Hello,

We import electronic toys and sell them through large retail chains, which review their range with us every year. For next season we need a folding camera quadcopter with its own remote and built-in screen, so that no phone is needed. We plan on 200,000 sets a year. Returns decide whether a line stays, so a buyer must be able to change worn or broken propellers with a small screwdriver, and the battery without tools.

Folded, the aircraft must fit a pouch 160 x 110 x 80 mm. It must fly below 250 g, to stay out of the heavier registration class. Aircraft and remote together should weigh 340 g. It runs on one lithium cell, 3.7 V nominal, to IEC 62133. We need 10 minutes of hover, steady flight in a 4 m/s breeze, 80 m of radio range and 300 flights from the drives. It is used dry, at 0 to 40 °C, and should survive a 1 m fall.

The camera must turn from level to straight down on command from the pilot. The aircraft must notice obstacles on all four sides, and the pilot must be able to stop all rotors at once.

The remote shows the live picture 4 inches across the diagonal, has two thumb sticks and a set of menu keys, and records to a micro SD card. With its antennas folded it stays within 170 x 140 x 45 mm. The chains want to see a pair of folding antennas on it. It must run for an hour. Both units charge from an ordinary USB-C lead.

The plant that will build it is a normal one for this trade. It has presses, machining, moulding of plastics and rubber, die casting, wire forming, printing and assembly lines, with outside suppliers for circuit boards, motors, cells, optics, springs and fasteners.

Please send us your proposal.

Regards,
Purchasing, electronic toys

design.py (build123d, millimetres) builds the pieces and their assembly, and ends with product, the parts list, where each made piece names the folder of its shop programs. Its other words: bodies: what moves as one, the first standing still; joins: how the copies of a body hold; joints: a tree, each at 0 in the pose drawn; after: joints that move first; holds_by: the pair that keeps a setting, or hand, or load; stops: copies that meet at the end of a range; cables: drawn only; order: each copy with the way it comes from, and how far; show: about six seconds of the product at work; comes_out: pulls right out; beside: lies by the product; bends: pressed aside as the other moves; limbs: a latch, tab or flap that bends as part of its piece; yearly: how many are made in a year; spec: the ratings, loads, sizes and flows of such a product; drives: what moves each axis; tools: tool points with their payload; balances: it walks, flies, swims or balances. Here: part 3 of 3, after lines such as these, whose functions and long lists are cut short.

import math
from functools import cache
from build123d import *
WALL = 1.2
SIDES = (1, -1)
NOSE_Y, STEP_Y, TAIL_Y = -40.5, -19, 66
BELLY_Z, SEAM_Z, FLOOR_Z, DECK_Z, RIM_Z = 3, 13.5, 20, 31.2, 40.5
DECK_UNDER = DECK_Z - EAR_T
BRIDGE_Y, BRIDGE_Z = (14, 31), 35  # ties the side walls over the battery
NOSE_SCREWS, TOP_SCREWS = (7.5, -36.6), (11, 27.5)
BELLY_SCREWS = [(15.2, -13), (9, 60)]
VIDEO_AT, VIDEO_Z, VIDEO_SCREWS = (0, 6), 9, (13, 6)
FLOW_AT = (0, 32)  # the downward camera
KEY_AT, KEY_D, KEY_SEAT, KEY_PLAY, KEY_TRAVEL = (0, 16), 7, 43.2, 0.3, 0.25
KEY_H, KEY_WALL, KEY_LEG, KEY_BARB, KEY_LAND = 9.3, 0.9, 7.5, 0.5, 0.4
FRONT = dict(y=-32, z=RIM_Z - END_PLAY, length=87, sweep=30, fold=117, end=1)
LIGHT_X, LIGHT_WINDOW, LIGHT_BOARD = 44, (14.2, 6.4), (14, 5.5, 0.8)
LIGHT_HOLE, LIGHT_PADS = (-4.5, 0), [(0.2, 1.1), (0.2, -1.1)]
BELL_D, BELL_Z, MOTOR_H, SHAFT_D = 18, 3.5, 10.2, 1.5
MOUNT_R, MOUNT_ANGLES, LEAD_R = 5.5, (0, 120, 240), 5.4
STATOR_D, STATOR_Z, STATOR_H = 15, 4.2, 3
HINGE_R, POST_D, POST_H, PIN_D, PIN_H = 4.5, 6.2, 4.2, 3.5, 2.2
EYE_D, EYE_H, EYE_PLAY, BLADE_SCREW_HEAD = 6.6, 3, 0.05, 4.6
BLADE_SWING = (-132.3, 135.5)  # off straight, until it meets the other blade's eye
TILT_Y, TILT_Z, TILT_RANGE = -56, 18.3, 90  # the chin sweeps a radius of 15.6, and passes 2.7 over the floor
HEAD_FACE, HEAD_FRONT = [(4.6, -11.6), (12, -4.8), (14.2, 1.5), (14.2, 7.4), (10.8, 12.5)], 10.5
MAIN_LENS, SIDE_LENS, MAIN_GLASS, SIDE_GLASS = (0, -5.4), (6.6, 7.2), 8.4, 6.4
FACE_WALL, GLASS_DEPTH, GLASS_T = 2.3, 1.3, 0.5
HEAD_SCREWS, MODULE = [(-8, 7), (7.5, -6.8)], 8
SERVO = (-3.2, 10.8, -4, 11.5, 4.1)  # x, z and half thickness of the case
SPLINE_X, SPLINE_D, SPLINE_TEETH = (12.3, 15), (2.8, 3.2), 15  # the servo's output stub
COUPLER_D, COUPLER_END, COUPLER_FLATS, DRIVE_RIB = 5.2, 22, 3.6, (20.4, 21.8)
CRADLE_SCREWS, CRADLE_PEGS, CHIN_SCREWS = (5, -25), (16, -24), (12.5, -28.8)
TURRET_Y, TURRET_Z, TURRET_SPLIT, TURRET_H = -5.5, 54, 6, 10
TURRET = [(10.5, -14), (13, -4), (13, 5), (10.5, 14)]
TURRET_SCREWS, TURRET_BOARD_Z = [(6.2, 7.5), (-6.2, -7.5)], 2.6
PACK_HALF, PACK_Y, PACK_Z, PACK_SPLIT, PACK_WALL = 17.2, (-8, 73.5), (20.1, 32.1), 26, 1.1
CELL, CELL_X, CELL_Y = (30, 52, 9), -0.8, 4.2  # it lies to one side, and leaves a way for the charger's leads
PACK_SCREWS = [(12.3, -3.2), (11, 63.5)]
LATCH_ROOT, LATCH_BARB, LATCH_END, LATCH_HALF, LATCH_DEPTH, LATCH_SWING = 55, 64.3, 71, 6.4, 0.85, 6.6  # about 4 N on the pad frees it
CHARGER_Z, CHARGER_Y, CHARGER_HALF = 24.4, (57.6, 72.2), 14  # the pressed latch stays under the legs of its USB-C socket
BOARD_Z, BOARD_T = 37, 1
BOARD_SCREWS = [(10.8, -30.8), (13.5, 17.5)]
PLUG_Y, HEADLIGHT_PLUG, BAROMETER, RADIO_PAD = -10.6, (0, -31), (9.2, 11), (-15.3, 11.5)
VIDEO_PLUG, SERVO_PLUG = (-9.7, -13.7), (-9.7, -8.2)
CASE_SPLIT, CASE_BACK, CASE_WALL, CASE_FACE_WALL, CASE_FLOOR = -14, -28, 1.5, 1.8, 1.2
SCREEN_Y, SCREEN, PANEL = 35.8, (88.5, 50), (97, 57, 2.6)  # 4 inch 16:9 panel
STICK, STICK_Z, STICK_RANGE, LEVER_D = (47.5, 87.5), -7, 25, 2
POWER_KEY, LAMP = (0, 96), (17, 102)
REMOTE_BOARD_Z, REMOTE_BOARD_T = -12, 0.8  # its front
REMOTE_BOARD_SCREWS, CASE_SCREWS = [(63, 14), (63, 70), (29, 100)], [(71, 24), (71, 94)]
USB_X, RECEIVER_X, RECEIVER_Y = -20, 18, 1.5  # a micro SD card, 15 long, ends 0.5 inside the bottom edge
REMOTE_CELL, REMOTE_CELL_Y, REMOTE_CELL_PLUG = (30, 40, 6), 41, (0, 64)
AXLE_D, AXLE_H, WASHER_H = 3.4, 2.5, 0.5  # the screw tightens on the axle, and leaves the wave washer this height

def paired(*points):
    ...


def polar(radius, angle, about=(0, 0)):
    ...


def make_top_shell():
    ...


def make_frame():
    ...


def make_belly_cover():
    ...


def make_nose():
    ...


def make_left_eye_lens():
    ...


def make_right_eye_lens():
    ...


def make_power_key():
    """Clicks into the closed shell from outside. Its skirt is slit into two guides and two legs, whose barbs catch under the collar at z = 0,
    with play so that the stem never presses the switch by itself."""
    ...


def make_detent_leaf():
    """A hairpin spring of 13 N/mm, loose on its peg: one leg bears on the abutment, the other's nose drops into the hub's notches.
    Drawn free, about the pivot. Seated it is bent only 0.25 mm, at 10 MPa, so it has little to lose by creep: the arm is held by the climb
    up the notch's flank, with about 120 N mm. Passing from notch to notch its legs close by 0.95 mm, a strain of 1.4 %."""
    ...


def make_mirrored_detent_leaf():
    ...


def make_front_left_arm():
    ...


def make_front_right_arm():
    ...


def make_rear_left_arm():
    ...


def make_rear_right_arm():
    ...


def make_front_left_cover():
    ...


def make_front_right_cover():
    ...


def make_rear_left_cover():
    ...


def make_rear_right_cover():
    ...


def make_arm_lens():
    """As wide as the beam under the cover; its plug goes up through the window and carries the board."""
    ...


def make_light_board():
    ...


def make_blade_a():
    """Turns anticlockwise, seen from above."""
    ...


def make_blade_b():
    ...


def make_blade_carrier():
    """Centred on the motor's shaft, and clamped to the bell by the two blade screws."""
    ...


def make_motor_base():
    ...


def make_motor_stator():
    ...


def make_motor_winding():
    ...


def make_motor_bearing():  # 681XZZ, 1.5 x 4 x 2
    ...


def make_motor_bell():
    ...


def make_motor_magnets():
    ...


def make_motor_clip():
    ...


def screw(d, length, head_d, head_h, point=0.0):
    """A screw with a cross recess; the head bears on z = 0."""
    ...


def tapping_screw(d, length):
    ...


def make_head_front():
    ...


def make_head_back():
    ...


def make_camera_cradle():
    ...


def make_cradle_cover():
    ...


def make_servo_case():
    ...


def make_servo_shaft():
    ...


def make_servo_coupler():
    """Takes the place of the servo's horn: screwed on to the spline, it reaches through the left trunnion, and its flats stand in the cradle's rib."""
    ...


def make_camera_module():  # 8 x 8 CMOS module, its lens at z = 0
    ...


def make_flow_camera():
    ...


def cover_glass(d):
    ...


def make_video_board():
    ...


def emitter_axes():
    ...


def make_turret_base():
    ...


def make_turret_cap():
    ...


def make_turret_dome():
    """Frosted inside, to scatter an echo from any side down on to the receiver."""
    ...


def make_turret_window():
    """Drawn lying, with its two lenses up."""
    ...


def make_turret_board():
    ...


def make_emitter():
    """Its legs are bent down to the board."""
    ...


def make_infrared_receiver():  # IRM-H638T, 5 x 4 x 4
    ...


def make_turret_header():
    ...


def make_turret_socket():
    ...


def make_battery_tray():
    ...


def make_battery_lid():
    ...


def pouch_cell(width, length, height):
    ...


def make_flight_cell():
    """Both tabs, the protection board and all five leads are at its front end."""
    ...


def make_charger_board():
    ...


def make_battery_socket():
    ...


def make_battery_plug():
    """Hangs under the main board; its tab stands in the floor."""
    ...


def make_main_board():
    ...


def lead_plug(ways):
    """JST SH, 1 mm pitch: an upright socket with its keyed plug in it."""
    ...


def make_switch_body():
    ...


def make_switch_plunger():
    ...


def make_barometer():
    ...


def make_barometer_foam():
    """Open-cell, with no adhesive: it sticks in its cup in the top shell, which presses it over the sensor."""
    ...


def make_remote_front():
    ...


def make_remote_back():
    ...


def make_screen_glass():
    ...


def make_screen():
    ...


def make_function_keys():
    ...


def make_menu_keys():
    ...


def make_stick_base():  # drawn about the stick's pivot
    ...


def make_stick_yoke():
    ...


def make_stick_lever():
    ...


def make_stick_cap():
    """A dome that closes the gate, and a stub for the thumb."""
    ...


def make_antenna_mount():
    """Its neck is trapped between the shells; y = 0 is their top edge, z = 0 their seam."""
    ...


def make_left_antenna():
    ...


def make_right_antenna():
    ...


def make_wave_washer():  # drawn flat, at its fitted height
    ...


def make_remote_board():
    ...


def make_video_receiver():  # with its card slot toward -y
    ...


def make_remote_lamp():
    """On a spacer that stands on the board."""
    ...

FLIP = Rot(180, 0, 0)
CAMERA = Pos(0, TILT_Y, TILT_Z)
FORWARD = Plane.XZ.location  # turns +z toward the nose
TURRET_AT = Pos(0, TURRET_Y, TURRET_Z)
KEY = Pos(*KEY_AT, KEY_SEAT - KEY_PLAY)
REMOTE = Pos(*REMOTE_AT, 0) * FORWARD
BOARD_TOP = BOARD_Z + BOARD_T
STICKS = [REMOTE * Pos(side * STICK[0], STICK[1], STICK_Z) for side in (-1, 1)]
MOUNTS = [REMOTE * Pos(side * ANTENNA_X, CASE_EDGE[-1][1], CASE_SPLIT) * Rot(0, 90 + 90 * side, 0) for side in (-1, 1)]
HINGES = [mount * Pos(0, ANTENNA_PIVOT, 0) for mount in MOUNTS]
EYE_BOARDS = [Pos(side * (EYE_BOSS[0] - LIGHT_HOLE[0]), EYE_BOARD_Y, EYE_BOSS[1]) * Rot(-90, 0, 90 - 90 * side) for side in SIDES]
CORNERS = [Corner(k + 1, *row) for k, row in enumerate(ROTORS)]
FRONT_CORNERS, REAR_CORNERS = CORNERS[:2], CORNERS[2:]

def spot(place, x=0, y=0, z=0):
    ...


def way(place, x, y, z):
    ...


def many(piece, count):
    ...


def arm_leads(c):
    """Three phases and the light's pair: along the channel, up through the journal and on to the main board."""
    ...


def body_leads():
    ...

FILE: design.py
if __name__ == "__main__":
    big_screw, short_screw, long_screw, case_screw = tapping_screw(1.7, 6), tapping_screw(1.4, 5), tapping_screw(1.4, 6), tapping_screw(2.2, 8)
    top_screw, antenna_screw = tapping_screw(1.7, 8), screw(1.7, 6, 5.4, 0.9, 1.4)
    motor_screw, blade_screw = screw(1.6, 3, 3.2, 1.3), screw(1.6, 8, BLADE_SCREW_HEAD, 0.7)
    base, stator, winding, bearing = make_motor_base(), make_motor_stator(), make_motor_winding(), make_motor_bearing()
    bell, magnets, clip, carrier = make_motor_bell(), make_motor_magnets(), make_motor_clip(), make_blade_carrier()
    leaf, mirrored_leaf, lens, light = make_detent_leaf(), make_mirrored_detent_leaf(), make_arm_lens(), make_light_board()
    side_glass, emitter, three_way, four_way = cover_glass(SIDE_GLASS), make_emitter(), lead_plug(3), lead_plug(4)
    stick_base, stick_yoke, stick_lever, stick_cap = make_stick_base(), make_stick_yoke(), make_stick_lever(), make_stick_cap()
    mount, washer = make_antenna_mount(), make_wave_washer()
    board_back = REMOTE_BOARD_Z - REMOTE_BOARD_T
    assembly = Compound(children=[
        Location() * make_frame(),  # Frame-1
        Location() * make_top_shell(),  # Top shell-1
        Location() * make_belly_cover(),  # Belly cover-1
        Location() * make_nose(),  # Nose-1
        Location() * make_left_eye_lens(),  # Left eye lens-1
        Location() * make_right_eye_lens(),  # Right eye lens-1
        *[place * light for place in EYE_BOARDS],  # Headlight board
        *[place * Pos(*LIGHT_HOLE, LIGHT_BOARD[2]) * short_screw for place in EYE_BOARDS],  # Headlight screw
        *[Pos(*at, DECK_UNDER) * FLIP * top_screw for at in paired(NOSE_SCREWS)],  # Top screw
        *[Pos(*at, BRIDGE_Z - WALL) * FLIP * top_screw for at in paired(TOP_SCREWS)],  # Top screw
        *[Pos(*at, SEAM_Z - WALL) * FLIP * big_screw for at in paired(*BELLY_SCREWS)],  # Belly screw
        KEY * make_power_key(),  # Power key-1
        CORNERS[0].place * make_front_left_arm(),  # Front left arm-1
        CORNERS[1].place * make_front_right_arm(),  # Front right arm-1
        CORNERS[2].place * make_rear_left_arm(),  # Rear left arm-1
        CORNERS[3].place * make_rear_right_arm(),  # Rear right arm-1
        CORNERS[0].place * make_front_left_cover(),  # Front left cover-1
        CORNERS[1].place * make_front_right_cover(),  # Front right cover-1
        CORNERS[2].place * make_rear_left_cover(),  # Rear left cover-1
        CORNERS[3].place * make_rear_right_cover(),  # Rear right cover-1
        *[place * short_screw for c in CORNERS for place in c.cover_screws],  # Cover screw
        *[c.leaf * leaf for c in CORNERS if c.hand > 0],  # Detent leaf
        *[c.leaf * mirrored_leaf for c in CORNERS if c.hand < 0],  # Mirrored detent leaf
        *[c.lens * lens for c in FRONT_CORNERS],  # Green lens
        *[c.lens * lens for c in REAR_CORNERS],  # Red lens
        *[c.lens * Pos(0, 0, 1) * light for c in FRONT_CORNERS],  # Green light board
        *[c.lens * Pos(0, 0, 1) * light for c in REAR_CORNERS],  # Red light board
        *[c.motor * base for c in CORNERS],  # Motor base
        *[c.motor * stator for c in CORNERS],  # Motor stator
        *[c.motor * winding for c in CORNERS],  # Motor winding
        *[c.motor * Pos(0, 0, z) * bearing for c in CORNERS for z in (0, 5.6)],  # Motor bearing
        *[c.rotor * bell for c in CORNERS],  # Motor bell
        *[c.rotor * magnets for c in CORNERS],  # Motor magnets
        *[c.rotor * clip for c in CORNERS],  # Motor clip
        *[place * motor_screw for c in CORNERS for place in c.motor_screws],  # Motor screw
        *[c.carrier * carrier for c in CORNERS],  # Blade carrier
        *[place * make_blade_a() for c in CORNERS if c.sense > 0 for place in c.blades],  # Blade A
        *[place * make_blade_b() for c in CORNERS if c.sense < 0 for place in c.blades],  # Blade B
        *[post * Pos(0, 0, PIN_H) * blade_screw for c in CORNERS for post in c.posts],  # Blade screw
        Pos(0, 0, TILT_Z) * make_camera_cradle(),  # Camera cradle-1
        Pos(0, 0, TILT_Z) * make_cradle_cover(),  # Cradle cover-1
        *[Pos(*at, DECK_UNDER - WALL) * FLIP * big_screw for at in paired(CRADLE_SCREWS)],  # Cradle screw
        *[Pos(*at, TILT_Z - WALL) * FLIP * big_screw for at in paired(CHIN_SCREWS)],  # Chin screw
        CAMERA * make_head_front(),  # Head front-1
        CAMERA * make_head_back(),  # Head back-1
        *[CAMERA * FORWARD * Pos(*at, -WALL) * FLIP * long_screw for at in HEAD_SCREWS],  # Head screw
        CAMERA * make_servo_case(),  # Servo case-1
        CAMERA * make_servo_shaft(),  # Servo shaft-1
        CAMERA * make_servo_coupler(),  # Servo coupler-1
        CAMERA * Plane.YZ.location * Pos(0, 0, COUPLER_END) * screw(1.4, 10, 2.5, 0.8),  # Coupler screw-1
        CAMERA * FORWARD * Pos(*MAIN_LENS, HEAD_FRONT - FACE_WALL) * make_camera_module(),  # Camera module-1
        CAMERA * FORWARD * Pos(*MAIN_LENS, HEAD_FRONT - GLASS_DEPTH) * cover_glass(MAIN_GLASS),  # Lens glass-1
        *[CAMERA * FORWARD * Pos(*at, HEAD_FRONT - GLASS_DEPTH) * side_glass for at in paired(SIDE_LENS)],  # Side glass
        Pos(*FLOW_AT, BELLY_Z + WALL) * make_flow_camera(),  # Flow camera-1
        Pos(*VIDEO_AT, VIDEO_Z) * make_video_board(),  # Video board-1
        *[Pos(*at, VIDEO_Z + 0.8) * short_screw for at in paired(VIDEO_SCREWS)],  # Video screw
        Pos(0, 0, BOARD_Z) * make_main_board(),  # Main board-1
        *[Pos(*at, BOARD_TOP) * short_screw for at in paired(*BOARD_SCREWS)],  # Board screw
        Pos(0, PLUG_Y, BOARD_Z) * make_battery_plug(),  # Battery plug-1
        Pos(0, TURRET_Y, BOARD_TOP) * make_turret_socket(),  # Turret socket-1
        Pos(*HEADLIGHT_PLUG, BOARD_TOP) * four_way,  # Headlight plug-1
        Pos(*VIDEO_PLUG, BOARD_TOP) * four_way,  # Video plug-1
        Pos(*SERVO_PLUG, BOARD_TOP) * three_way,  # Servo plug-1
        Pos(*KEY_AT, BOARD_TOP) * make_switch_body(),  # Switch body-1
        Pos(*KEY_AT, BOARD_TOP) * make_switch_plunger(),  # Switch plunger-1
        Pos(*BAROMETER, BOARD_TOP) * make_barometer(),  # Barometer-1
        Pos(*BAROMETER, BOARD_TOP) * make_barometer_foam(),  # Barometer foam-1
        TURRET_AT * make_turret_base(),  # Turret base-1
        TURRET_AT * make_turret_cap(),  # Turret cap-1
        TURRET_AT * Pos(0, 0, TURRET_H) * make_turret_dome(),  # Turret dome-1
        TURRET_AT * Pos(0, TURRET[0][1] + 1.25, TURRET_SPLIT) * FORWARD * make_turret_window(),  # Turret window-1

        TURRET_AT * Pos(0, 0, TURRET_BOARD_Z) * make_turret_board(),  # Turret board-1
        *[TURRET_AT * plane.location * Pos(0, 0, radius) * emitter for plane, radius in emitter_axes()],  # Emitter
        TURRET_AT * Pos(0, 0, TURRET_BOARD_Z + 0.8) * make_infrared_receiver(),  # Infrared receiver-1
        TURRET_AT * Pos(0, 0, TURRET_BOARD_Z) * make_turret_header(),  # Turret header-1
        *[TURRET_AT * Pos(*at, TURRET_BOARD_Z - WALL) * FLIP * long_screw for at in TURRET_SCREWS],  # Turret screw
        Location() * make_battery_tray(),  # Battery tray-1
        Location() * make_battery_lid(),  # Battery lid-1
        *[Pos(*at, PACK_SPLIT - WALL) * FLIP * long_screw for at in paired(PACK_SCREWS[0])],  # Battery screw
        *[Pos(*at, CHARGER_Z - WALL) * FLIP * long_screw for at in paired(PACK_SCREWS[1])],  # Battery screw
        Pos(CELL_X, CELL_Y + CELL[1] / 2, PACK_Z[0] + PACK_WALL) * make_flight_cell(),  # Flight cell-1
        Pos(0, PACK_Y[0], PACK_SPLIT) * make_battery_socket(),  # Battery socket-1
        Pos(0, 0, CHARGER_Z) * make_charger_board(),  # Charger board-1
        REMOTE * make_remote_front(),  # Remote front-1
        REMOTE * make_remote_back(),  # Remote back-1
        *[REMOTE * Pos(*at, CASE_SPLIT - CASE_WALL) * FLIP * case_screw for at in paired(*CASE_SCREWS)],  # Remote screw
        REMOTE * Pos(0, 0, -1) * make_screen_glass(),  # Screen glass-1
        REMOTE * Pos(0, SCREEN_Y, -CASE_FACE_WALL) * make_screen(),  # Screen-1
        REMOTE * Pos(0, 0, REMOTE_BOARD_Z) * make_function_keys(),  # Function keys-1
        REMOTE * Pos(0, 0, REMOTE_BOARD_Z) * make_menu_keys(),  # Menu keys-1
        REMOTE * Pos(0, 0, board_back) * make_remote_board(),  # Remote board-1
        *[REMOTE * Pos(*at, board_back) * FLIP * big_screw for at in paired(*REMOTE_BOARD_SCREWS)],  # Remote board screw
        REMOTE * Pos(RECEIVER_X, RECEIVER_Y, REMOTE_BOARD_Z) * make_video_receiver(),  # Video receiver-1
        REMOTE * Pos(*LAMP, -4.4) * make_remote_lamp(),  # Remote lamp-1
        REMOTE * Pos(0, REMOTE_CELL_Y, CASE_BACK + CASE_FLOOR) * pouch_cell(*REMOTE_CELL),  # Remote cell-1
        REMOTE * Pos(*REMOTE_CELL_PLUG, board_back) * FLIP * three_way,  # Cell plug-1
        *[place * stick_base for place in STICKS],  # Stick base
        *[place * stick_yoke for place in STICKS],  # Stick yoke
        *[place * stick_lever for place in STICKS],  # Stick lever
        *[place * stick_cap for place in STICKS],  # Stick cap
        *[place * mount for place in MOUNTS],  # Antenna mount
        HINGES[0] * make_left_antenna(),  # Left antenna-1
        HINGES[1] * make_right_antenna(),  # Right antenna-1
        *[place * Pos(0, 0, AXLE_H - WASHER_H) * washer for place in HINGES],  # Antenna washer
        *[place * Pos(0, 0, AXLE_H) * antenna_screw for place in HINGES],  # Antenna screw
    ])


# ======== The product

BLACK = "#1d1f24 plastic"
MOTOR = "brushless outrunner motor 1503, 2750 rpm/V, 3.7 V 3.5 A, 9N12P, with two 681XZZ ball bearings"
SERVO_UNIT = "micro servo 2 g, 3.7 V 0.15 A, 20 mN m, coreless motor with 250:1 gears and potentiometer, 15-tooth 3.2 mm output spline tapped M1.4"
SWITCH = "tactile switch 4.2 x 3.2 x 2.5, travel 0.25, 12 V 50 mA"
STICK_UNIT = "two-axis joystick module 12 x 12, 10 k potentiometers, spring centred, with a knurled 2 mm lever"
UP, DOWN, AHEAD, BEHIND = [0, 0, 1], [0, 0, -1], [0, -1, 0], [0, 1, 0]


def made(material, finish, *names, folder=None, **more):
    return {name: {"folder": folder or name.lower().replace(" ", "_"), "material": material, "finish": finish, **more} for name in names}


def bought(name, finish, grams, **more):
    return {"bought": name, "finish": finish, "grams": grams, **more}


def tapped(places, top, bottom):
    return [{"male": False, "d": 1.6, "pitch": 0.35, "from": [*at, top], "to": [*at, bottom]} for at in places]


def put(copies, source=None, travel=30):
    return {"put": [copies] if isinstance(copies, str) else copies, **({"from": source, "travel": travel} if source else {})}


def leaf_of(c):
    return f"{'Detent' if c.hand > 0 else 'Mirrored detent'} leaf-{1 if c.arm is FRONT else 2}"


def light_of(c):
    colour, k = "Green" if c.arm is FRONT else "Red", 1 if c.side > 0 else 2
    return [f"{colour} lens-{k}", f"{colour} light board-{k}"]


def stator_of(c):
    return [*c.copies("Motor base"), *c.copies("Motor stator"), *c.copies("Motor winding"), *c.copies("Motor bearing", 2)]


def bell_of(c):
    return [*c.copies("Motor bell"), *c.copies("Motor magnets"), *c.copies("Motor clip")]


def seat_of(c):
    return "Frame-1" if c.arm is FRONT else "Belly cover-1"


def arm_steps(c):
    lens, board = light_of(c)
    return [{"group": f"{c.name} cover", "steps": [put(f"{c.title} cover-1"), put(lens, DOWN), put(board, UP)]},
            {"group": f"{c.name} arm", "steps": [put(f"{c.title} arm-1"), put([*stator_of(c), *bell_of(c)], UP), put(c.copies("Motor screw", 3), DOWN),
                                                 put(f"@{c.name} cover", DOWN), put(c.copies("Cover screw", 2), DOWN)]}]


def folded(corners):
    return {f"{c.name} fold": c.arm["fold"] for c in corners}


def stowed(corners):
    return {joint: value for c in corners for joint, value in c.stowed.items()}


ON_MAIN_BOARD = [("Battery plug-1", DOWN), ("Video plug-1", UP), ("Servo plug-1", UP), ("Turret socket-1", UP), ("Headlight plug-1", UP), ("Barometer-1", UP)]
ON_REMOTE_BOARD = ["Video receiver-1", "Remote lamp-1", "Cell plug-1", *many("Stick base", 2)]
ANTENNAS = ["Left antenna-1", "Right antenna-1"]

product = {
    "name": "Folding camera quadcopter with screen remote",
    "yearly": 200000,
    "pieces": {
        **made("ABS", BLACK, "Frame", "Top shell", "Belly cover", "Nose", "Power key", *[f"{c.title} {part}" for c in CORNERS for part in ("arm", "cover")],
               "Camera cradle", "Cradle cover", "Head front", "Head back", "Turret base", "Turret cap",
               "Remote front", "Remote back", "Antenna mount", "Left antenna", "Right antenna"),
        **made("PP", BLACK, "Stick cap"),
        **made("PC-ABS V0", BLACK, "Battery tray", "Battery lid"),
        **made("PC", "#8fe6ff plastic", "Left eye lens", "Right eye lens"),
        **made("PC", "#35e06a plastic", "Green lens", folder="arm_lens"),
        **made("PC", "#f0305a plastic", "Red lens", folder="arm_lens"),
        **made("PC", "#17121f plastic", "Turret dome", "Turret window"),  # a dye that passes infrared
        **made("acrylic", "clear", "Screen glass"),
        **made("acetal (POM)", "white plastic", "Detent leaf", "Mirrored detent leaf", flexible=True),
        **made("acetal (POM)", "white plastic", "Servo coupler"),
        **made("PA6", "#33353b plastic", "Blade A", "Blade B"),
        **made("PA6-GF30", BLACK, "Blade carrier"),
        **made("silicone", "black rubber", "Function keys", "Menu keys"),
        **made("foam", "dark grey foam", "Barometer foam"),
        **made("FR4", "green", "Main board", "Turret board", "Charger board", "Remote board", "Headlight board", "Green light board", "Red light board"),
        "Motor base": bought(MOTOR, "black paint", 1.2, threads=tapped([polar(MOUNT_R, a) for a in MOUNT_ANGLES], 0, 2)),
        "Motor stator": bought(MOTOR, "steel", 1.9),
        "Motor winding": bought(MOTOR, "copper", 1.5),
        "Motor bearing": bought(MOTOR, "steel", 0.12),
        "Motor bell": bought(MOTOR, "chrome", 2.1, threads=tapped(paired((HINGE_R, 0)), MOTOR_H, MOTOR_H - 1.6)),
        "Motor magnets": bought(MOTOR, "nickel", 1.0),
        "Motor clip": bought(MOTOR, "steel", 0.01),
        "Servo case": bought(SERVO_UNIT, "blue plastic", 1.9),
        "Servo shaft": bought(SERVO_UNIT, "white plastic", 0.1, threads=[{"male": False, "d": 1.4, "pitch": 0.3, "from": [SPLINE_X[1], 0, 0], "to": [SERVO[1], 0, 0]}]),
        "Coupler screw": bought("pan head screw M1.4x10, cross recess", "blackened steel", 0.13, threads=[{"male": True, "d": 1.4, "pitch": 0.3, "from": [0, 0, 0], "to": [0, 0, -10]}]),
        "Camera module": bought("CMOS camera module 8 x 8, 3.3 V, with four 34 AWG leads and a JST SH plug", "black plastic", 0.6),
        "Flow camera": bought("optical-flow camera module 8 x 8, 2.8 V, with flex", "black plastic", 0.6),
        "Lens glass": bought("round cover glass 8.4 x 0.5", "clear", 0.07, material="glass"),
        "Side glass": bought("round cover glass 6.4 x 0.5", "#141a2a plastic", 0.04, material="glass"),
        "Video board": bought("Wi-Fi video transmitter module, two camera inputs, 3.7 V 0.35 A", "blue plastic", 3),
        "Battery plug": bought("two-blade battery connector, plug, 5 mm pitch, 15 A", "black plastic", 1.2),
        "Battery socket": bought("two-blade battery receptacle, 5 mm pitch, 15 A", "black plastic", 0.6),
        "Turret socket": bought("socket strip 1 x 4, 2.54 mm, 3 A", "black plastic", 0.3),
        "Turret header": bought("long pin header 1 x 4, 2.54 mm, 3 A", "brass", 0.3),
        "Headlight plug": bought("JST SH 4-way connector, 1 A", "white plastic", 0.1),
        "Video plug": bought("JST SH 4-way connector, 1 A", "white plastic", 0.1),
        "Servo plug": bought("JST SH 3-way connector, 1 A", "white plastic", 0.1),
        "Cell plug": bought("JST SH 3-way connector, 1 A", "white plastic", 0.1),
        "Switch body": bought(SWITCH, "steel", 0.05),
        "Switch plunger": bought(SWITCH, "black plastic", 0.01),
        "Barometer": bought("pressure sensor BMP280, 3.3 V", "steel", 0.01),
        "Emitter": bought("infrared LED 3 mm, 940 nm, 1.3 V 15 mA 0.02 W", "#b9a8e0 plastic", 0.1),
        "Infrared receiver": bought("infrared receiver IRM-H638T, 38 kHz, 3.3 V", "black plastic", 0.1),
        "Flight cell": bought("lithium-polymer cell 903052, 3.7 V 1400 mAh 20C, with protection circuit and thermistor", "aluminium", 28),
        "Remote cell": bought("lithium-polymer cell 603040, 3.7 V 700 mAh, with protection circuit and thermistor", "aluminium", 14),
        "Screen": bought("TFT panel 4 inch 16:9 with backlight, 3.3 V 0.5 W", "#a9d3ee plastic", 28),
        "Video receiver": bought("Wi-Fi video receiver module with panel driver, micro SD slot and U.FL coax aerial, 3.7 V 0.3 A", "blue plastic", 6),
        "Remote lamp": bought("red LED 3 mm on a spacer, 20 mA", "red plastic", 0.2),
        "Stick base": bought(STICK_UNIT, "grey plastic", 2.5),
        "Stick yoke": bought(STICK_UNIT, "white plastic", 0.1),
        "Stick lever": bought(STICK_UNIT, "steel", 0.4),
        "Blade screw": bought("wafer head screw M1.6x8, cross recess, with locking patch", "blackened steel", 0.18, threads=[{"male": True, "d": 1.6, "pitch": 0.35, "from": [0, 0, 0], "to": [0, 0, -8]}]),
        "Motor screw": {"bought": "ISO7045 M1.6x3"},  # bought with a locking patch
        "Antenna screw": bought("wafer head thread-forming screw 1.7x6, cross recess", "blackened steel", 0.2, threads=[{"male": True, "d": 1.7, "pitch": -0.765, "from": [0, 0, 0], "to": [0, 0, -6]}]),
        "Top screw": {"bought": "TAPPING 1.7x8", "finish": "blackened steel"},
        "Antenna washer": bought("wave spring washer 3.5 x 5.4 x 0.1, free height 0.9, 20 N/mm", "steel", 0.01),
        "Remote screw": {"bought": "TAPPING 2.2x8", "finish": "blackened steel"},
        **{f"{use} screw": {"bought": "TAPPING 1.7x6", "finish": "blackened steel"} for use in ("Belly", "Cradle", "Chin", "Remote board")},
        **{f"{use} screw": {"bought": "TAPPING 1.4x5", "finish": "blackened steel"} for use in ("Headlight", "Cover", "Video", "Board")},
        **{f"{use} screw": {"bought": "TAPPING 1.4x6", "finish": "blackened steel"} for use in ("Head", "Turret", "Battery")},
    },
    "bodies": {
        "frame": ["Frame-1"],
        **{f"{c.name} arm": [f"{c.title} arm-1", f"{c.title} cover-1", *light_of(c), *stator_of(c), *c.copies("Motor screw", 3), *c.copies("Cover screw", 2)] for c in CORNERS},
        **{f"{c.name} rotor": [*bell_of(c), *c.copies("Blade carrier"), *c.copies("Blade screw", 2)] for c in CORNERS},
        **{f"{c.name} blade {k + 1}": [name] for c in CORNERS for k, name in enumerate(c.blade_names)},
        "camera": ["Head front-1", "Head back-1", "Servo case-1", "Camera module-1", "Lens glass-1", *many("Side glass", 2), *many("Head screw", 2)],
        "battery": ["Battery tray-1", "Battery lid-1", "Flight cell-1", "Battery socket-1", "Charger board-1", *many("Battery screw", 4)],
        "power key": ["Power key-1", "Switch plunger-1"],  # the key only rests on the plunger
        **{f"{name} stick": [f"Stick lever-{k}", f"Stick cap-{k}"] for k, name in ((1, "left"), (2, "right"))},
        **{f"{name} yoke": [f"Stick yoke-{k}"] for k, name in ((1, "left"), (2, "right"))},
        "left antenna": ANTENNAS[:1],
        "right antenna": ANTENNAS[1:],
    },
    "joins": [
        *[[light_of(c)[0], other, "glue"] for c in CORNERS for other in (f"{c.title} cover-1", light_of(c)[1])],
        *[[f"{side} eye lens-1", "Nose-1", "glue"] for side in ("Left", "Right")],
        *[[copy, "Head front-1", "glue"] for copy in ("Camera module-1", "Lens glass-1", *many("Side glass", 2))],
        ["Flow camera-1", "Belly cover-1", "glue"],
        *[[copy, "Main board-1", "solder"] for copy in ("Switch body-1", *dict(ON_MAIN_BOARD))],
        ["Barometer foam-1", "Top shell-1", "press"],
        ["Turret base-1", "Top shell-1", "snap"],
        ["Turret dome-1", "Turret cap-1", "glue"],
        ["Turret window-1", "Turret base-1", "glue"],
        *[[copy, "Turret board-1", "solder"] for copy in ("Infrared receiver-1", "Turret header-1", *many("Emitter", 4))],
        ["Flight cell-1", "Battery tray-1", "glue"],  # double-sided tape
        *[[copy, "Remote front-1", "glue"] for copy in ("Screen glass-1", "Screen-1")],  # frames of double-sided tape
        ["Remote cell-1", "Remote back-1", "glue"],  # double-sided tape
        *[[copy, "Remote board-1", "solder"] for copy in ON_REMOTE_BOARD],
        *[[f"Stick cap-{k}", f"Stick lever-{k}", "press"] for k in (1, 2)],  # on the lever's knurl, which is drawn plain
    ],
    "joints": [
        *[{"name": f"{c.name} fold", "type": "hinge", "on": "frame", "moves": f"{c.name} arm", "at": spot(c.place), "axis": [0, 0, c.hand], "range": [0, c.arm["fold"]],
           "holds_by": [leaf_of(c), f"{c.title} arm-1"], "after": {**stowed([c]), **({**stowed(REAR_CORNERS), **folded(REAR_CORNERS)} if c.arm is FRONT else {})}} for c in CORNERS],
        *[{"name": f"{c.name} rotor", "type": "hinge", "on": f"{c.name} arm", "moves": f"{c.name} rotor", "at": spot(c.motor, z=STATOR_Z), "axis": [0, 0, c.sense]} for c in CORNERS],
        # a blade swings freely and is flung straight by the spin; its range is that with the other blade straight
        *[{"name": f"{c.name} blade {k + 1}", "type": "hinge", "on": f"{c.name} rotor", "moves": f"{c.name} blade {k + 1}", "at": spot(post, z=1), "axis": UP, "holds_by": "load",
           "range": sorted(c.sense * end - c.swing[k] for end in BLADE_SWING), "after": {f"{c.name} blade {2 - k}": -c.swing[1 - k]}}
          for c in CORNERS for k, post in enumerate(c.posts)],
        {"name": "camera tilt", "type": "hinge", "on": "frame", "moves": "camera", "at": spot(CAMERA), "axis": [1, 0, 0], "range": [0, TILT_RANGE]},
        {"name": "battery", "type": "slide", "on": "frame", "moves": "battery", "at": [0, TAIL_Y, PACK_SPLIT], "axis": BEHIND, "range": [0, TAIL_Y - PACK_Y[0] + 0.3], "comes_out": True, "after": {"battery latch": LATCH_SWING}},
        {"name": "power key", "type": "slide", "on": "frame", "moves": "power key", "at": [*KEY_AT, KEY_SEAT], "axis": DOWN, "range": [0, KEY_TRAVEL], "holds_by": ["Switch plunger-1", "Switch body-1"]},
        # the thumb moves a stick, and a spring inside the bought module centres it
        *[{"name": joint, "type": "hinge", "on": carrier, "moves": body, "at": spot(place), "axis": axis, "range": [-STICK_RANGE, STICK_RANGE], "holds_by": "hand"}
          for name, place, joints in zip(("left", "right"), STICKS, (("climb stick", "yaw stick"), ("pitch stick", "roll stick")))
          for joint, carrier, body, axis in zip(joints, ("frame", f"{name} yoke"), (f"{name} yoke", f"{name} stick"), ([1, 0, 0], UP))],
        *[{"name": f"{name} antenna", "type": "hinge", "on": "frame", "moves": f"{name} antenna", "at": spot(place), "axis": way(place, 0, 0, 1), "range": [0, 90],
           "holds_by": [f"Antenna washer-{k + 1}", ANTENNAS[k]]} for k, (name, place) in enumerate(zip(("left", "right"), HINGES))],
    ],
    "limbs": [{"name": "battery latch", "of": "Battery tray-1", "box": [[-LATCH_HALF - 0.4, LATCH_ROOT, PACK_Z[0] - 2], [LATCH_HALF + 0.4, LATCH_END + 0.4, PACK_Z[0] + PACK_WALL + 0.2]],
               "at": [0, LATCH_ROOT, PACK_Z[0] + PACK_WALL / 2], "axis": [1, 0, 0], "range": [0, LATCH_SWING]},
              *[{"name": f"key leg {k}", "of": "Power key-1", "box": [[side * 3.25 - 1.2, -2, -2], [side * 3.25 + 1.2, 2, KEY_LEG]],
                 "at": spot(KEY, side * (KEY_D - KEY_WALL) / 2, 0, KEY_LEG), "axis": [0, side, 0], "range": [0, 3.3]} for k, side in enumerate(SIDES, 1)]],
    "stops": [
        *[{"joint": f"{c.name} fold", "at": end, "between": [f"{c.title} arm-1", seat_of(c)]} for c in CORNERS for end in (0, c.arm["fold"])],
        {"joint": "battery", "at": 0, "between": ["Battery socket-1", "Battery plug-1"]},
        {"joint": "power key", "at": KEY_TRAVEL, "between": ["Switch plunger-1", "Switch body-1"]},
        *[{"joint": f"{name} antenna", "at": end, "between": [ANTENNAS[k], other]} for k, name in enumerate(("left", "right"))
          for end, other in ((0, ("Remote front-1", "Remote back-1")[k]), (90, f"Antenna mount-{k + 1}"))],
    ],
    "bends": [[leaf_of(c), f"{c.title} arm-1"] for c in CORNERS],
    # Rotors: direct drive, 3.5 mN m an ampere above 0.25 A of friction; 2 A rated, 3.5 A peak.
    # Hover: 4 x 0.46 N at 6,300 rpm, 4.7 mN m and 1.6 A each; about 12 minutes on a charge.
    # Full throttle at 3.6 V: 4 x 0.76 N at 8,100 rpm, 7.8 mN m and 2.5 A each; 1.65 times the aircraft's weight.
    "drives": [
        *[{"joint": f"{c.name} rotor", "by": [*c.copies("Motor stator"), *c.copies("Motor magnets")], "rated": 0.006, "peak": 0.011, "speed": 48000} for c in CORNERS],
        {"joint": "camera tilt", "by": ["Servo shaft-1", "Servo case-1"], "rated": 0.01, "peak": 0.02, "speed": 45},
    ],
    "tools": [{"on": "Head front-1", "at": spot(CAMERA * FORWARD, *MAIN_LENS, HEAD_FRONT), "payload_kg": 0}],
    "balances": True,
    "beside": ["Remote front-1"],
    # VBAT, 3.7 V, 5.6 A in hover, 11 A at full throttle, 15 A peak: flight cell, protection circuit, two 18 AWG leads, blade connector, and two switches
    #   on the main board. Nothing else hangs on VBAT, so switched off the aircraft draws only leakage.
    # VMOT, 14 A peak: through the motor switch (AON6411, 3 milliohms, closed on a ramp) and a 2 milliohm shunt into the board's plane. It feeds
    #   each motor by its own controller, three half bridges (5 A) and three 26 AWG leads (3.5 A) through the arm's journal; back-EMF in place of an encoder.
    # VSW, 0.8 A: through the transistor that the power key turns on and the flight controller holds. It feeds,
    #   by their plugs, the tilt servo (0.15 A, three leads through the right trunnion) and the video board (0.35 A, four leads),
    #   which feeds the nose camera by four leads through the same trunnion, and the downward camera by its flex;
    #   and the lights, switched by a transistor in their return: a pair of leads to each arm's board, four to the two headlights.
    # +3V3, 0.15 A: from VSW by the regulator. Flight controller, motor controllers, radio, inertial sensor, barometer, and the turret by its header.
    # Overload: the throttles are ramped and capped by the shunt's reading. A blocked motor shows at once as missing back-EMF and as more current than the throttles
    #   account for, and is turned off; if the current stays, as with a shorted bridge, the motor switch opens.
    # Stop: the remote's stop key, the power key, or a reset by the controller's watchdog opens the motor switch, which takes the supply from all bridges.
    # Charging: USB-C 5 V, 0.5 A, on the battery's own board, with the cell's thermistor. Remote: its own 3.7 V cell, 0.5 A, with the same charger and a regulator on its board.
    # The arms' leads are soldered to the main board, since no plug passes the journals. They twist there and lie with some slack, which is drawn straight
    "cables": [*[wire for c in CORNERS for wire in arm_leads(c)], *body_leads()],
    "order": [
        *[step for c in CORNERS for step in arm_steps(c)],
        {"group": "main board", "steps": [put("Main board-1"), *[put(copy, source) for copy, source in ON_MAIN_BOARD], put(["Switch body-1", "Switch plunger-1"], UP)]},
        {"group": "top shell", "steps": [put("Top shell-1"), put("Barometer foam-1", DOWN)]},
        {"group": "nose", "steps": [put("Nose-1"), put(["Left eye lens-1", "Right eye lens-1"], BEHIND), put(many("Headlight board", 2), BEHIND), put(many("Headlight screw", 2), BEHIND)]},
        {"group": "belly", "steps": [put("Belly cover-1"), put("Flow camera-1", UP), put("Video board-1", UP), put(many("Video screw", 2), UP),
                                     put([leaf_of(c) for c in REAR_CORNERS], UP), *[put(f"@{c.name} arm", UP) for c in REAR_CORNERS]]},
        {"group": "servo", "steps": [put(["Servo case-1", "Servo shaft-1"]), put("Servo coupler-1", [1, 0, 0]), put("Coupler screw-1", [1, 0, 0])]},
        {"group": "head", "steps": [put("Head front-1"), put(["Lens glass-1", *many("Side glass", 2)], AHEAD), put("Camera module-1", BEHIND),
                                    put("@servo", BEHIND), put("Head back-1", BEHIND), put(many("Head screw", 2), BEHIND)]},
        {"group": "turret board", "steps": [put("Turret board-1"), put("Turret header-1", DOWN), put(["Infrared receiver-1", *many("Emitter", 4)], UP)]},
        {"group": "turret cap", "steps": [put("Turret cap-1"), put("Turret dome-1", DOWN)]},
        {"group": "turret", "steps": [put("Turret base-1"), put("Turret window-1", UP), put("@turret board", UP), put("@turret cap", UP), put(many("Turret screw", 2), DOWN)]},
        {"group": "battery", "steps": [put("Battery tray-1"), put("Battery socket-1", UP), put("Flight cell-1", UP), put("Charger board-1", UP), put("Battery lid-1", UP),
                                       put(many("Battery screw", 4), DOWN)]},
        {"group": "remote board", "steps": [put("Remote board-1"), put(["Video receiver-1", "Remote lamp-1"], AHEAD), put("Cell plug-1", BEHIND),
                                            *[put([f"Stick base-{k}", f"Stick yoke-{k}", f"Stick lever-{k}"], AHEAD) for k in (1, 2)], put(many("Stick cap", 2), AHEAD)]},
        *[{"group": f"antenna {k}", "steps": [put(f"Antenna mount-{k}"), *[put(copy, source) for copy in (ANTENNAS[k - 1], f"Antenna washer-{k}", f"Antenna screw-{k}")]]} for k, source in ((1, AHEAD), (2, BEHIND))],
        {"group": "remote back", "steps": [put("Remote back-1"), put("Remote cell-1", AHEAD)]},
        {"group": "remote", "steps": [put("Remote front-1"), put("Screen glass-1", AHEAD), put(["Screen-1", "Function keys-1", "Menu keys-1"], BEHIND), put("@remote board", BEHIND, 40),
                                      put(many("Remote board screw", 6), BEHIND), put("@antenna 1", BEHIND), put("@antenna 2", BEHIND), put("@remote back", BEHIND), put(many("Remote screw", 4), BEHIND)]},
        put("Frame-1"),
        put("Camera cradle-1", DOWN), put(many("Cradle screw", 2), DOWN), put("@head", DOWN), put("Cradle cover-1", DOWN), put(many("Chin screw", 2), DOWN),
        # with the belly still open, the servo's and the video board's leads go through the floor, and the camera is plugged into the video board
        put("@belly", DOWN, 40), put(many("Belly screw", 4), DOWN),
        put([leaf_of(c) for c in FRONT_CORNERS], UP),
        *[put(f"@{c.name} arm", UP, 50) for c in FRONT_CORNERS],
        put("@main board", UP), put(many("Board screw", 4), UP),
        put("@nose", UP),
        put("@top shell", UP), put(many("Top screw", 4), DOWN, 45), put("Power key-1", UP),
        put(many("Blade carrier", 4), UP),
        *[put([c.blade_names[k] for c in CORNERS], UP) for k in (1, 0)],
        put(many("Blade screw", 8), UP),
        put("@turret", UP), put("@battery", BEHIND, 90), put("@remote", BEHIND, 40),
    ],
    "show": [
        {"light": True, "seconds": 0.3},
        {"move": {**{joint: value for c in CORNERS for joint, value in c.spread.items()}, "left antenna": 90, "right antenna": 90}, "seconds": 0.7},
        {"move": {**{f"{c.name} rotor": 1440 for c in CORNERS}, "camera tilt": 80, "climb stick": 20, "roll stick": 20}, "seconds": 1.6, "steady": True},
        {"move": {**{f"{c.name} rotor": 2880 for c in CORNERS}, "camera tilt": 0, "climb stick": 0, "roll stick": 0}, "seconds": 1.6, "steady": True},
        {"move": {joint: value + (2880 if joint.endswith("rotor") else 0) for joint, value in stowed(CORNERS).items()}, "seconds": 0.6},
        {"move": folded(REAR_CORNERS), "seconds": 0.8},
        {"move": folded(FRONT_CORNERS), "seconds": 0.8},
    ],
    "spec": {"grams": 340, "volts": 3.7},
}
